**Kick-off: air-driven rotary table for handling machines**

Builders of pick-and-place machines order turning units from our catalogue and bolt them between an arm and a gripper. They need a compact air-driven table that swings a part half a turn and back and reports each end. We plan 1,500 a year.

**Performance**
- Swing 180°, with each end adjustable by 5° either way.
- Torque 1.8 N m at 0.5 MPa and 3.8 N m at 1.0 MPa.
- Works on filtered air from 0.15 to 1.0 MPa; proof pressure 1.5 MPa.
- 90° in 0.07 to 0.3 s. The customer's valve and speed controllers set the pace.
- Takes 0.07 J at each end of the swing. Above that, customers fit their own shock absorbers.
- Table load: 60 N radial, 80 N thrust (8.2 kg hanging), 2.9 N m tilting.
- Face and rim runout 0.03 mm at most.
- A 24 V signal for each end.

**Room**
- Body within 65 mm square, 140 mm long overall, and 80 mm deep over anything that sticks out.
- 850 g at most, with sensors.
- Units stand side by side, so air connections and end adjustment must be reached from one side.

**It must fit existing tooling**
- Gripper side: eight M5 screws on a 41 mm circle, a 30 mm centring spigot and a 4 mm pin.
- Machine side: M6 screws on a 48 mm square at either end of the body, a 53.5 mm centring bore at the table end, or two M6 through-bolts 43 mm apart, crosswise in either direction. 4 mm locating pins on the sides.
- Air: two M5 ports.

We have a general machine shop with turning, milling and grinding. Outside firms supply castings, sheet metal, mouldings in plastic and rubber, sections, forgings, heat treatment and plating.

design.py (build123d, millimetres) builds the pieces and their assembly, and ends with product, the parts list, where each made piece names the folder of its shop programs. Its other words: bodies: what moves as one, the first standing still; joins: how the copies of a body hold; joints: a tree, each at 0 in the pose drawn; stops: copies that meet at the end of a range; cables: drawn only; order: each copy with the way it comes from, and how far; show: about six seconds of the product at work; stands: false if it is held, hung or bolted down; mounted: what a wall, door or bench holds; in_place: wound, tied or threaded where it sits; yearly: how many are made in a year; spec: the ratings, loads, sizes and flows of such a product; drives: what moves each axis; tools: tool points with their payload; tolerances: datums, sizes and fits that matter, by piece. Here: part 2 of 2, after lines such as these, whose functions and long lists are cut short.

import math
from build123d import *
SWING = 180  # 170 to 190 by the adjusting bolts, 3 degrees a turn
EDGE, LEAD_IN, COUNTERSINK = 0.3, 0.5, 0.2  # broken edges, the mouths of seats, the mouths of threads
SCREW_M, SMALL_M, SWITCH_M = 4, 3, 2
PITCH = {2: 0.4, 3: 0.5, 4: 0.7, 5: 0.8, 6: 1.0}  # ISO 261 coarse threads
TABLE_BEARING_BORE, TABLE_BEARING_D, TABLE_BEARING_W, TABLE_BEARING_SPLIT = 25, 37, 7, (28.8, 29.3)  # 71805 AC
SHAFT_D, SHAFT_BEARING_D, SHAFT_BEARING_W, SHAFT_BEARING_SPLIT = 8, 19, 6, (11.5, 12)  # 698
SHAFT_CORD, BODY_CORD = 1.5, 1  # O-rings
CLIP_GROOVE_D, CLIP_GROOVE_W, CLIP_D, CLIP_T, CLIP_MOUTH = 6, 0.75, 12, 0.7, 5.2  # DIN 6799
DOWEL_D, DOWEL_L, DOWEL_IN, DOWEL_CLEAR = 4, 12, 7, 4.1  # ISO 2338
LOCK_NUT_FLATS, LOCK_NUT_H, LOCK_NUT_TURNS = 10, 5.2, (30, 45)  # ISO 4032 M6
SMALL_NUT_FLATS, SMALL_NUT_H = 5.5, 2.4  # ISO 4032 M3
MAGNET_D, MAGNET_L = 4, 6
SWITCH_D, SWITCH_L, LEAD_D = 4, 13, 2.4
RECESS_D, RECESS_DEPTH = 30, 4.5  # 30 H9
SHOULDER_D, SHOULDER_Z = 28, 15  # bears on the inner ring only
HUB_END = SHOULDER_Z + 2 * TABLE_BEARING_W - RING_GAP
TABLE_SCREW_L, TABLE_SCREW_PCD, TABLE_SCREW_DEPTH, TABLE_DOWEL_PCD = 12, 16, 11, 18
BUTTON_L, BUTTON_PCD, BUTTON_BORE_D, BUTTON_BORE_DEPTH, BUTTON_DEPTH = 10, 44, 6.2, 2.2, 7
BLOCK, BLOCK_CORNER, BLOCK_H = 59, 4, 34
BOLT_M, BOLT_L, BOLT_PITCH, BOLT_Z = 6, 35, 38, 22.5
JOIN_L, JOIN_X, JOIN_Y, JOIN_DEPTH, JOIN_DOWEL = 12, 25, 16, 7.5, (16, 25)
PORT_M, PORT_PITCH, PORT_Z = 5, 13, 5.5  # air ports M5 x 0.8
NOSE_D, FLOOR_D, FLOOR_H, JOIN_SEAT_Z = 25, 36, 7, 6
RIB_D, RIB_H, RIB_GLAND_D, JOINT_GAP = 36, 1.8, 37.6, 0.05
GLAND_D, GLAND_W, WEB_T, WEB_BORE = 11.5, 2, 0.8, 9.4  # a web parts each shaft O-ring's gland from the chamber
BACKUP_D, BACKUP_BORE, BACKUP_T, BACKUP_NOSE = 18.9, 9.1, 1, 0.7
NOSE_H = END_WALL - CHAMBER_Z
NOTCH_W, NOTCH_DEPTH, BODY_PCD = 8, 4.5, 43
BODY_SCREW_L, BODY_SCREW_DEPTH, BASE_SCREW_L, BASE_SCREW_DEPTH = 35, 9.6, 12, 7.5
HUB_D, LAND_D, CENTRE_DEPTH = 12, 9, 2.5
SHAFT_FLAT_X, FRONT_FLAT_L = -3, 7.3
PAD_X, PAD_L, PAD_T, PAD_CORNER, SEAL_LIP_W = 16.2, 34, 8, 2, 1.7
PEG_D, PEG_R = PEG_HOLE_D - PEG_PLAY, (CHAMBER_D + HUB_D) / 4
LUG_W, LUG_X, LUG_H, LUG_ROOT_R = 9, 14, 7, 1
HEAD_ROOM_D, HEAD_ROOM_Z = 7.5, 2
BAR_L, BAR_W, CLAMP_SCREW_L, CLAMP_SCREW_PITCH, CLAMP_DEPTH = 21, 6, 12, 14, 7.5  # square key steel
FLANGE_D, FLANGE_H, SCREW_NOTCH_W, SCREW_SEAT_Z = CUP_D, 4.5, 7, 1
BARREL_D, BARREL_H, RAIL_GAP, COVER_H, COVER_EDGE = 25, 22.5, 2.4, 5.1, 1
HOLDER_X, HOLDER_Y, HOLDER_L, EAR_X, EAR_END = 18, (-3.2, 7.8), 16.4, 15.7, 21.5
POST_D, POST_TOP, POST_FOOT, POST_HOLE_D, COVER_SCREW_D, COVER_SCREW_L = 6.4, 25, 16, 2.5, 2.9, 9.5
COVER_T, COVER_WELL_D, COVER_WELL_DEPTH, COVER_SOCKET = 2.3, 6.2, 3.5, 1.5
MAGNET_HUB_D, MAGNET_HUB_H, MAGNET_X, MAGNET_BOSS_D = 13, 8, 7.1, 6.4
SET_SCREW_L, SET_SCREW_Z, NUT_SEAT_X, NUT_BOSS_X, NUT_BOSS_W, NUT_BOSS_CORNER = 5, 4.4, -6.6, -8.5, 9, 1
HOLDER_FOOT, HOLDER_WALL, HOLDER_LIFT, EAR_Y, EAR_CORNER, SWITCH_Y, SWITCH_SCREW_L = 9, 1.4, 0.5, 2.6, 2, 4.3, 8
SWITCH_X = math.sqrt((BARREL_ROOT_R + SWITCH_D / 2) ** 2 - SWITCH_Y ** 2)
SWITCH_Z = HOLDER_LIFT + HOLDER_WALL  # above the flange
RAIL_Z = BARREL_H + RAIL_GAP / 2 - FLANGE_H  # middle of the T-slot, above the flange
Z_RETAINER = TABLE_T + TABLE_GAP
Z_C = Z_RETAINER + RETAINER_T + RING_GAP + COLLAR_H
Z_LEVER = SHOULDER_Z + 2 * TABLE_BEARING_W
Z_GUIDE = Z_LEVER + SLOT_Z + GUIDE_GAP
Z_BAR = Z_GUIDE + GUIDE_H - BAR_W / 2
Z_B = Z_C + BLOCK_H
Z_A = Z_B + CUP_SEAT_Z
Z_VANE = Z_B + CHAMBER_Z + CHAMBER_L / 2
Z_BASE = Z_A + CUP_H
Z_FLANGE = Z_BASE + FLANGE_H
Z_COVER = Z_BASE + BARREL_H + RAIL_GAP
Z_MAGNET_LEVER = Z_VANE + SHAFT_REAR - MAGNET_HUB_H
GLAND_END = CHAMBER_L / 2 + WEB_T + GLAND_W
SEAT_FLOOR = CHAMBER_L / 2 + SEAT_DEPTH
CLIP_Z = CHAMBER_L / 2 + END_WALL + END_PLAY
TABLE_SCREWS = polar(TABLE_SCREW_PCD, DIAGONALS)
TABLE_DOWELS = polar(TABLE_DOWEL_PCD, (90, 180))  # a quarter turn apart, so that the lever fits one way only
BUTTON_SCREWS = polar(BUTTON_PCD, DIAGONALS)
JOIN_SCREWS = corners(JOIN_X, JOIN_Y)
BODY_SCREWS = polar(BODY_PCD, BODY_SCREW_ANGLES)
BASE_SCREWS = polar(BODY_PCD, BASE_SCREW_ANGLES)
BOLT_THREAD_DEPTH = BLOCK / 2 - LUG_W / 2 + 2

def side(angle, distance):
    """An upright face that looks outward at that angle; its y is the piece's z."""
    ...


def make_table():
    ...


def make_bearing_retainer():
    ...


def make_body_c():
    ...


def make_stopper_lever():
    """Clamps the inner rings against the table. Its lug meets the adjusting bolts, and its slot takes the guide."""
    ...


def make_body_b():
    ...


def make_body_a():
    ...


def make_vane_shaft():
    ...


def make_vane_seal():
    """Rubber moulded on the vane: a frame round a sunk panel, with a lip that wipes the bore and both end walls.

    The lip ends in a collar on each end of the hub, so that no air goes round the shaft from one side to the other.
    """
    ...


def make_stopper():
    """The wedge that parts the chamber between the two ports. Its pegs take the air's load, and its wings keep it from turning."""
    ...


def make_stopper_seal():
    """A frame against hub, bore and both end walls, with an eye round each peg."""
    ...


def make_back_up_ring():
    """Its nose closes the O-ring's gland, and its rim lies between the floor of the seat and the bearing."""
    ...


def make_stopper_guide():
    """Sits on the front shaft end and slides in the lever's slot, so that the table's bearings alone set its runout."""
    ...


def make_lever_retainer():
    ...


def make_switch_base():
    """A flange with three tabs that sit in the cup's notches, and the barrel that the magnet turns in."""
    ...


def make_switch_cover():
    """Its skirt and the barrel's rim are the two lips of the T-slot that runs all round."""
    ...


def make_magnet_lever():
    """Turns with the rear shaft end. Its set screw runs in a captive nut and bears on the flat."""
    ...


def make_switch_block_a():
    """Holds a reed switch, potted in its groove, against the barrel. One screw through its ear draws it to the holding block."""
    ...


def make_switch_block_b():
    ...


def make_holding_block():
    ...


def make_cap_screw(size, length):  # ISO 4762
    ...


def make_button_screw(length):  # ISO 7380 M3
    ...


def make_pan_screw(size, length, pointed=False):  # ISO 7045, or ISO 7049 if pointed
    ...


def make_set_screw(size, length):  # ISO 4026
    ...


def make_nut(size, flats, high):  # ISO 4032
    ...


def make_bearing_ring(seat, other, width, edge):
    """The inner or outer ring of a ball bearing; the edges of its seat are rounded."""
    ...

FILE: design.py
def make_clip():  # DIN 6799
    with BuildPart() as clip:
        with BuildSketch():
            Circle(CLIP_D / 2)
            Circle(CLIP_GROOVE_D / 2, mode=Mode.SUBTRACT)
            Rectangle(CLIP_D, CLIP_MOUTH, align=(Align.MIN, Align.CENTER), mode=Mode.SUBTRACT)
        extrude(amount=CLIP_T)
    return clip.part


def make_o_ring(bore, cord):
    with BuildPart() as ring:
        Torus((bore + cord) / 2, cord / 2)
    return ring.part


def make_pin(diameter, length, edge):
    with BuildPart() as pin:
        Cylinder(diameter / 2, length, align=(Align.CENTER, Align.CENTER, Align.MIN))
        chamfer(pin.edges().filter_by(GeomType.CIRCLE), edge)
    return pin.part


if __name__ == "__main__":
    down = Rot(180, 0, 0)
    port_face = side(-90, BLOCK / 2).location
    flat_side = Pos(0, 0, Z_BAR) * side(180, -SHAFT_FLAT_X).location
    set_screw_line = Pos(0, 0, Z_MAGNET_LEVER + SET_SCREW_Z) * side(180, 0).location
    halves = [Rot(0, 0, 0), Rot(0, 0, 180)]
    table_inner = make_bearing_ring(TABLE_BEARING_BORE, TABLE_BEARING_SPLIT[0], TABLE_BEARING_W, EDGE)
    table_outer = make_bearing_ring(TABLE_BEARING_D, TABLE_BEARING_SPLIT[1], TABLE_BEARING_W, EDGE)
    shaft_inner = make_bearing_ring(SHAFT_D, SHAFT_BEARING_SPLIT[0], SHAFT_BEARING_W, EDGE)
    shaft_outer = make_bearing_ring(SHAFT_BEARING_D, SHAFT_BEARING_SPLIT[1], SHAFT_BEARING_W, EDGE)
    table_bearings = [Pos(0, 0, SHOULDER_Z + k * TABLE_BEARING_W) for k in range(2)]
    shaft_bearings = [Pos(0, 0, Z_B - NOSE_H), Pos(0, 0, Z_VANE + SEAT_FLOOR + BACKUP_T)]
    dowel, shaft_ring, back_up_ring = make_pin(DOWEL_D, DOWEL_L, DOWEL_D / 10), make_o_ring(LAND_D, SHAFT_CORD), make_back_up_ring()
    button_screw, table_screw = make_button_screw(BUTTON_L), make_cap_screw(SCREW_M, TABLE_SCREW_L)
    join_screw, body_screw = make_cap_screw(SCREW_M, JOIN_L), make_cap_screw(SCREW_M, BODY_SCREW_L)
    clamp_screw, base_screw = make_cap_screw(SMALL_M, CLAMP_SCREW_L), make_pan_screw(SMALL_M, BASE_SCREW_L)
    bolt, nut = make_set_screw(BOLT_M, BOLT_L), make_nut(BOLT_M, LOCK_NUT_FLATS, LOCK_NUT_H)
    switch, switch_screw, holding_block = make_pin(SWITCH_D, SWITCH_L, EDGE), make_pan_screw(SWITCH_M, SWITCH_SCREW_L), make_holding_block()
    assembly = Compound(children=[
        Pos(0, 0, Z_C) * make_body_c(),  # Body C-1
        Pos(0, 0, Z_RETAINER) * make_bearing_retainer(),  # Bearing retainer-1
        *[Pos(x, y, Z_RETAINER + BUTTON_BORE_DEPTH) * down * button_screw for x, y in BUTTON_SCREWS],  # Button screw
        *[place * table_outer for place in table_bearings],  # Table bearing outer ring
        *[place * table_inner for place in table_bearings],  # Table bearing inner ring
        Pos(0, 0, 0) * make_table(),  # Table-1
        Pos(*TABLE_DOWELS[0], HUB_END - DOWEL_IN) * dowel,  # Dowel-1
        Pos(*TABLE_DOWELS[1], HUB_END - DOWEL_IN) * dowel,  # Dowel-2
        Pos(0, 0, Z_LEVER) * make_stopper_lever(),  # Stopper lever-1
        *[Pos(x, y, Z_LEVER + HEAD_ROOM_Z) * table_screw for x, y in TABLE_SCREWS],  # Table screw
        *[port_face * Pos(s * BOLT_PITCH / 2, Z_C + BOLT_Z, BOLT_L + LUG_W / 2 - BLOCK / 2) * bolt for s in (1, -1)],  # Adjusting bolt
        *[port_face * Pos(s * BOLT_PITCH / 2, Z_C + BOLT_Z) * Rot(0, 0, turn) * nut for s, turn in zip((1, -1), LOCK_NUT_TURNS)],  # Lock nut
        Pos(*JOIN_DOWEL, Z_B - DOWEL_IN) * dowel,  # Dowel-3
        Pos(0, 0, Z_B) * make_body_b(),  # Body B-1
        *[Pos(x, y, Z_B + JOIN_SEAT_Z) * join_screw for x, y in JOIN_SCREWS],  # Unit screw
        Pos(0, 0, Z_A - RIB_H / 2) * make_o_ring(RIB_D, BODY_CORD),  # Body O-ring-1
        Pos(0, 0, Z_A) * make_body_a(),  # Body A-1
        *[Pos(x, y, Z_BASE - NOTCH_DEPTH) * body_screw for x, y in BODY_SCREWS],  # Body screw
        *[place * shaft_outer for place in shaft_bearings],  # Shaft bearing outer ring
        *[place * shaft_inner for place in shaft_bearings],  # Shaft bearing inner ring
        *[Pos(0, 0, Z_VANE + s * (GLAND_END - GLAND_W / 2)) * shaft_ring for s in (-1, 1)],  # Shaft O-ring
        Pos(0, 0, Z_VANE - SEAT_FLOOR) * down * back_up_ring,  # Back-up ring-1
        Pos(0, 0, Z_VANE + SEAT_FLOOR) * back_up_ring,  # Back-up ring-2
        Pos(0, 0, Z_VANE) * make_vane_shaft(),  # Vane shaft-1
        Pos(0, 0, Z_VANE) * make_vane_seal(),  # Vane seal-1
        Pos(0, 0, Z_VANE + CLIP_Z) * make_clip(),  # Shaft clip-1
        Pos(0, 0, Z_VANE) * make_stopper(),  # Stopper-1
        Pos(0, 0, Z_VANE) * make_stopper_seal(),  # Stopper seal-1
        Pos(0, 0, Z_GUIDE) * make_stopper_guide(),  # Stopper guide-1
        flat_side * make_lever_retainer(),  # Lever retainer-1
        *[flat_side * Pos(s * CLAMP_SCREW_PITCH / 2, 0, BAR_W) * clamp_screw for s in (1, -1)],  # Lever screw
        Pos(0, 0, Z_MAGNET_LEVER) * make_magnet_lever(),  # Magnet lever-1
        Pos(MAGNET_X, 0, Z_MAGNET_LEVER + MAGNET_HUB_H - MAGNET_L) * make_pin(MAGNET_D, MAGNET_L, COUNTERSINK),  # Magnet-1
        set_screw_line * Pos(0, 0, -NUT_SEAT_X - SMALL_NUT_H) * Rot(0, 0, 90) * make_nut(SMALL_M, SMALL_NUT_FLATS, SMALL_NUT_H),  # Captive nut-1
        set_screw_line * Pos(0, 0, SET_SCREW_L - SHAFT_FLAT_X) * make_set_screw(SMALL_M, SET_SCREW_L),  # Set screw-1
        Pos(0, 0, Z_BASE) * make_switch_base(),  # Switch base-1
        *[Pos(x, y, Z_BASE + SCREW_SEAT_Z) * base_screw for x, y in BASE_SCREWS],  # Base screw
        *[half * Pos(0, 0, Z_FLANGE + RAIL_Z) * holding_block for half in halves],  # Holding block
        Pos(0, 0, Z_COVER) * make_switch_cover(),  # Switch cover-1
        Pos(0, 0, Z_COVER + COVER_H - COVER_WELL_DEPTH) * make_pan_screw(COVER_SCREW_D, COVER_SCREW_L, pointed=True),  # Cover screw-1
        Pos(0, 0, Z_FLANGE) * make_switch_block_a(),  # Switch block A-1
        Pos(0, 0, Z_FLANGE) * make_switch_block_b(),  # Switch block B-1
        *[Pos(s * SWITCH_X, SWITCH_Y, Z_FLANGE + SWITCH_Z) * switch for s in (1, -1)],  # Reed switch
        *[half * Pos(0, 0, Z_FLANGE + RAIL_Z) * side(0, EAR_X).location * switch_screw for half in halves],  # Switch screw
    ])


def copies(name, count):
    return [f"{name}-{k + 1}" for k in range(count)]


def put(names, way, travel):
    return {"put": [names] if isinstance(names, str) else names, "from": way, "travel": travel}


def switch_unit(number, block, way):
    """A switch in its block, with screw and holding block loosely on; it drops into the open slot before the cover goes on."""
    inside, outside = [-way, 0, 0], [way, 0, 0]
    return [{"group": f"switch {number}", "steps": [
        {"put": [block]}, put(f"Reed switch-{number}", inside, 10), put(f"Switch screw-{number}", outside, 15), put(f"Holding block-{number}", inside, 10)]},
        put(f"@switch {number}", REAR, 30)]


def lead(way):
    """A switch's lead leaves its block rearwards and curves away from the port side."""
    x, start = way * SWITCH_X, Z_FLANGE + SWITCH_Z + SWITCH_L
    return {"d": LEAD_D, "finish": "grey plastic", "through": [
        ["body", [x, SWITCH_Y, start], [0, 0, 1]],
        ["body", [x, SWITCH_Y, start + 2], [0, 0, 1]],
        ["body", [x, SWITCH_Y + 5, start + 11], [0, 0.87, 0.5]],
        ["body", [x, SWITCH_Y + 40, start + 22], [0, 1, 0]]]}


FRONT, REAR, PORT_SIDE, FLAT_SIDE = [0, 0, -1], [0, 0, 1], [0, -1, 0], [-1, 0, 0]
ANODISED, RESIN = "aluminium", "#bdb5b1 plastic"
TABLE_BEARING = "angular contact ball bearing 71805 AC 25 x 37 x 7, of a duplex pair DB, matched for light preload"

product = {
    "name": "Pneumatic vane rotary table, size 20, 180 degrees",
    "yearly": 1500,
    "pieces": {
        "Body C": {"folder": "body_c", "material": "aluminium 6063-T6", "finish": ANODISED, "threads": [
            {"male": False, "d": BOLT_M, "pitch": PITCH[BOLT_M], "from": [x, -BLOCK / 2, BOLT_Z], "to": [x, BOLT_THREAD_DEPTH - BLOCK / 2, BOLT_Z]}
            for x in (BOLT_PITCH / 2, -BOLT_PITCH / 2)]},
        "Body B": {"folder": "body_b", "material": "aluminium 6061-T6", "finish": ANODISED},
        "Body A": {"folder": "body_a", "material": "aluminium 6061-T6", "finish": ANODISED},
        "Table": {"folder": "table", "material": "aluminium 6061-T6", "finish": ANODISED},
        "Bearing retainer": {"folder": "bearing_retainer", "material": "aluminium 6061-T6", "finish": ANODISED},
        "Stopper lever": {"folder": "stopper_lever", "material": "steel C45", "finish": "nickel"},
        # Hardened and ground
        "Stopper guide": {"folder": "stopper_guide", "material": "stainless steel 420", "finish": "stainless steel"},
        "Lever retainer": {"folder": "lever_retainer", "material": "steel C45", "finish": "zinc steel"},
        "Vane shaft": {"folder": "vane_shaft", "material": "steel C45", "finish": "steel"},
        "Vane seal": {"folder": "vane_seal", "material": "rubber NBR", "finish": "black rubber"},
        "Stopper": {"folder": "stopper", "material": "PBT-GF30", "finish": "white plastic"},
        "Stopper seal": {"folder": "stopper_seal", "material": "rubber NBR", "finish": "black rubber"},
        "Back-up ring": {"folder": "back_up_ring", "material": "stainless steel 303", "finish": "stainless steel"},
        "Switch base": {"folder": "switch_base", "material": "PBT-GF30", "finish": RESIN},
        "Switch cover": {"folder": "switch_cover", "material": "PBT-GF30", "finish": RESIN},
        "Switch block A": {"folder": "switch_block_a", "material": "PBT-GF30", "finish": RESIN},
        "Switch block B": {"folder": "switch_block_b", "material": "PBT-GF30", "finish": RESIN},
        "Magnet lever": {"folder": "magnet_lever", "material": "PBT-GF30", "finish": "black plastic"},
        "Holding block": {"folder": "holding_block", "material": "aluminium 6061-T6", "finish": "aluminium"},
        # The table bearings stand back to back. Their maker grinds the inner rings short, and the table screws draw that gap shut
        # into the preload. At 25 degrees of contact the pair carries over a span of 21 mm, and bears about 3 kN a row at rest.
        "Table bearing outer ring": {"bought": TABLE_BEARING, "material": "bearing steel 100Cr6", "finish": "steel", "grams": 13},
        "Table bearing inner ring": {"bought": TABLE_BEARING, "material": "bearing steel 100Cr6", "finish": "steel", "grams": 8},
        "Shaft bearing outer ring": {"bought": "BEARING 698"},
        "Shaft bearing inner ring": {"bought": "BEARING 698"},
        "Shaft clip": {"bought": f"DIN6799 {CLIP_GROOVE_D}"},
        "Shaft O-ring": {"bought": f"ORING {LAND_D}x{SHAFT_CORD}", "material": "rubber NBR"},
        "Body O-ring": {"bought": f"ORING {RIB_D}x{BODY_CORD}", "material": "rubber NBR"},
        "Dowel": {"bought": f"ISO2338 {DOWEL_D}x{DOWEL_L}"},
        "Adjusting bolt": {"bought": f"ISO4026 M{BOLT_M}x{BOLT_L}", "finish": "nickel"},
        "Lock nut": {"bought": f"ISO4032 M{BOLT_M}", "finish": "nickel"},
        "Button screw": {"bought": f"ISO7380 M3x{BUTTON_L}", "finish": "nickel"},
        "Table screw": {"bought": f"ISO4762 M4x{TABLE_SCREW_L}", "finish": "nickel"},
        "Unit screw": {"bought": f"ISO4762 M4x{JOIN_L}", "finish": "stainless steel"},
        "Body screw": {"bought": f"ISO4762 M4x{BODY_SCREW_L}", "finish": "stainless steel"},
        "Lever screw": {"bought": f"ISO4762 M3x{CLAMP_SCREW_L}", "finish": "stainless steel"},
        "Set screw": {"bought": f"ISO4026 M3x{SET_SCREW_L}", "finish": "stainless steel"},
        "Captive nut": {"bought": "ISO4032 M3", "finish": "stainless steel"},
        "Base screw": {"bought": f"ISO7045 M3x{BASE_SCREW_L}", "finish": "stainless steel"},
        "Switch screw": {"bought": f"ISO7045 M2x{SWITCH_SCREW_L}", "finish": "stainless steel"},
        "Cover screw": {"bought": f"TAPPING {COVER_SCREW_D}x{COVER_SCREW_L}", "finish": "stainless steel"},
        "Magnet": {"bought": f"MAGNET {MAGNET_D}x{MAGNET_L}"},
        "Reed switch": {"bought": "reed switch 24 V 40 mA, 4 x 13, with two-core lead", "material": "PBT-GF30", "finish": "dark grey plastic", "grams": 0.4},
    },
    # Hub and seat of the table pair are close fits; a tight one would add to its preload
    "tolerances": {
        "Table": {"features": [{"at": [TABLE_BEARING_BORE / 2, 0, SHOULDER_Z + TABLE_BEARING_W], "size": "js6"}]},
        "Body C": {"features": [{"at": [TABLE_BEARING_D / 2, 0, 0], "size": "H6"}]},
    },
    "bodies": {
        "body": ["Body C-1"],
        "table": ["Table-1", *copies("Dowel", 2), "Stopper lever-1", *copies("Table screw", 4), *copies("Table bearing inner ring", 2),
                  "Stopper guide-1", "Lever retainer-1", *copies("Lever screw", 2), "Vane shaft-1", "Vane seal-1", "Shaft clip-1",
                  *copies("Shaft bearing inner ring", 2), "Magnet lever-1", "Magnet-1", "Captive nut-1", "Set screw-1"],
    },
    "joins": [
        # The table bearings' outer rings slide into their seat, and the retainer clamps them
        *[[ring, "Table-1", "press"] for ring in copies("Table bearing inner ring", 2)],
        # The shaft slides in its inner rings
        ["Shaft bearing outer ring-1", "Body B-1", "press"],
        ["Shaft bearing outer ring-2", "Body A-1", "press"],
        *[[dowel, "Table-1", "press"] for dowel in copies("Dowel", 2)],
        ["Dowel-3", "Body C-1", "press"],
        ["Vane seal-1", "Vane shaft-1", "overmould"],
        ["Magnet-1", "Magnet lever-1", "glue"],
        ["Reed switch-1", "Switch block A-1", "glue"],
        ["Reed switch-2", "Switch block B-1", "glue"],
    ],
    "joints": [{"name": "swing", "type": "hinge", "on": "body", "moves": "table", "at": [0, 0, Z_C], "axis": [0, 0, 1], "range": [0, SWING]}],
    "stops": [{"joint": "swing", "at": 0, "between": ["Stopper lever-1", "Adjusting bolt-1"]},
              {"joint": "swing", "at": SWING, "between": ["Stopper lever-1", "Adjusting bolt-2"]}],
    # Rated at 0.5 MPa, peak at 1.0 MPa; 90 degrees in 0.07 to 0.3 s, set by the machine's speed controllers.
    # The stops take 0.07 J at most, the table's own share included. With the end speed at twice the mean, that is
    # 0.0013 kg m2 at 0.3 s and 0.00007 kg m2 at 0.07 s; more inertia needs shock absorbers on the machine.
    # The payload is the 80 N of thrust that the table may carry, within that limit of inertia.
    "drives": [{"joint": "swing", "by": ["Body A-1", "Vane shaft-1"], "rated": 1.8, "peak": 3.8, "speed": 1285, "brake": False}],
    "tools": [{"on": "Table-1", "at": [0, 0, 0], "payload_kg": 8.2}],
    # Air, 0.15 to 1.0 MPa, from the machine's five-port valve and two speed controllers: port A swings the table
    # to bolt B, port B swings it back to bolt A. The machine's dump valve is the stop circuit.
    # 24 V DC, 40 mA at most, from two inputs of the machine's controller: one two-core lead from each reed switch
    # to the controller's terminals. There is no board, brake or encoder.
    # Switch 1 closes with the lug at bolt A, switch 2 with the lug at bolt B.
    "cables": [lead(1), lead(-1)],
    # Chamber, seals and the guide's slot are greased. All screws in turning pieces go in with thread locker:
    # table screws at 3 N m, lever screws at 0.7 N m, the set screw at 0.1 N m.
    "order": [
        {"put": ["Body C-1"]},
        put("Dowel-3", REAR, 10),
        put(["Table bearing outer ring-2", "Table bearing inner ring-2"], FRONT, 20),
        put(["Table bearing outer ring-1", "Table bearing inner ring-1"], FRONT, 15),
        put("Bearing retainer-1", FRONT, 10),
        put(copies("Button screw", 4), FRONT, 15),
        {"group": "table", "steps": [{"put": ["Table-1"]}, put(copies("Dowel", 2), REAR, 10)]},
        put("@table", FRONT, 30),
        put("Stopper lever-1", REAR, 35),
        put(copies("Table screw", 4), REAR, 45),
        put(copies("Adjusting bolt", 2), PORT_SIDE, 30),
        put(copies("Lock nut", 2), PORT_SIDE, 15),
        {"group": "drive unit", "steps": [
            {"put": ["Body A-1"]},
            put("Shaft O-ring-2", REAR, 15),
            put("Back-up ring-2", REAR, 15),
            put(["Shaft bearing outer ring-2", "Shaft bearing inner ring-2"], REAR, 10),
            put("Body O-ring-1", FRONT, 10),
            # The stopper is laid against the hub from the side, and both go into the cup together
            {"group": "rotor", "steps": [
                {"put": ["Vane shaft-1"]},
                {"put": ["Vane seal-1"], "in_place": "poured"},
                # The seal is a closed frame that is stretched over the pegs
                {"group": "stopper", "steps": [{"put": ["Stopper-1"]}, {"put": ["Stopper seal-1"], "in_place": "opened"}]},
                put("@stopper", PORT_SIDE, 15)]},
            put("@rotor", FRONT, 55),
            {"group": "port block", "steps": [
                {"put": ["Body B-1"]},
                put("Shaft O-ring-1", FRONT, 15),
                put("Back-up ring-1", FRONT, 15),
                put(["Shaft bearing outer ring-1", "Shaft bearing inner ring-1"], FRONT, 10)]},
            put("@port block", FRONT, 40),
            put(copies("Body screw", 3), REAR, 45),
            put("Shaft clip-1", FLAT_SIDE, 15),
            put("Stopper guide-1", FRONT, 15),
            put("Lever retainer-1", FLAT_SIDE, 30),
            put(copies("Lever screw", 2), FLAT_SIDE, 40)]},
        # The table is held against bolt A and the vane is clocked by the rear flat. The guide finds its slot within 5 degrees,
        # ahead of dowel and spigot, and can't enter half a turn out.
        put("@drive unit", REAR, 30),
        put(copies("Unit screw", 4), REAR, 50),
        {"group": "magnet lever", "steps": [{"put": ["Magnet lever-1"]}, put(["Magnet-1", "Captive nut-1"], REAR, 10)]},
        put("@magnet lever", REAR, 15),
        put("Set screw-1", FLAT_SIDE, 10),
        put("Switch base-1", REAR, 25),
        put(copies("Base screw", 3), REAR, 20),
        *switch_unit(1, "Switch block A-1", 1),
        *switch_unit(2, "Switch block B-1", -1),
        put("Switch cover-1", REAR, 10),
        put("Cover screw-1", REAR, 15),
    ],
    "show": [
        {"move": {"swing": SWING}, "seconds": 1.2}, {"move": {"swing": SWING}, "seconds": 0.6},
        {"move": {"swing": 0}, "seconds": 1.2}, {"move": {"swing": 0}, "seconds": 0.6},
        {"move": {"swing": SWING}, "seconds": 0.6}, {"move": {"swing": SWING}, "seconds": 0.6},
        {"move": {"swing": 0}, "seconds": 0.6},
    ],
    "stands": False,
    "mounted": ["Body C-1"],
    "spec": {
        "grams": 745,
        "size": [BLOCK, BLOCK / 2 + BOLT_L + LUG_W / 2, Z_COVER + COVER_H],
        "flows": [{"of": "air", "bar": 10, "bore": 2, "in": [s * PORT_PITCH / 2, 2 - BLOCK / 2, Z_B + PORT_Z],
                   "out": [s * PEG_R, -PAD_T, Z_VANE]} for s in (1, -1)],
        "loads": [{"on": "Table-1", "newtons": 60, "way": [1, 0, 0], "at": [0, 0, Z_C - 1000 * 2.9 / 60]},  # with 2.9 N m of tilt
                  {"on": "Table-1", "newtons": 80, "way": [0, 0, -1], "at": [0, 0, RECESS_DEPTH]},
                  {"joint": "swing", "newton_metres": 3.8},
                  # The blow of 0.07 J at a stop; it puts 2.8 kN on the rear table bearing
                  {"on": "Stopper lever-1", "newtons": 1800, "way": [0, 1, 0], "at": [BOLT_PITCH / 2, -LUG_W / 2, Z_C + BOLT_Z]},
                  {"in": "Body A-1", "bar": 15}],
    },
}
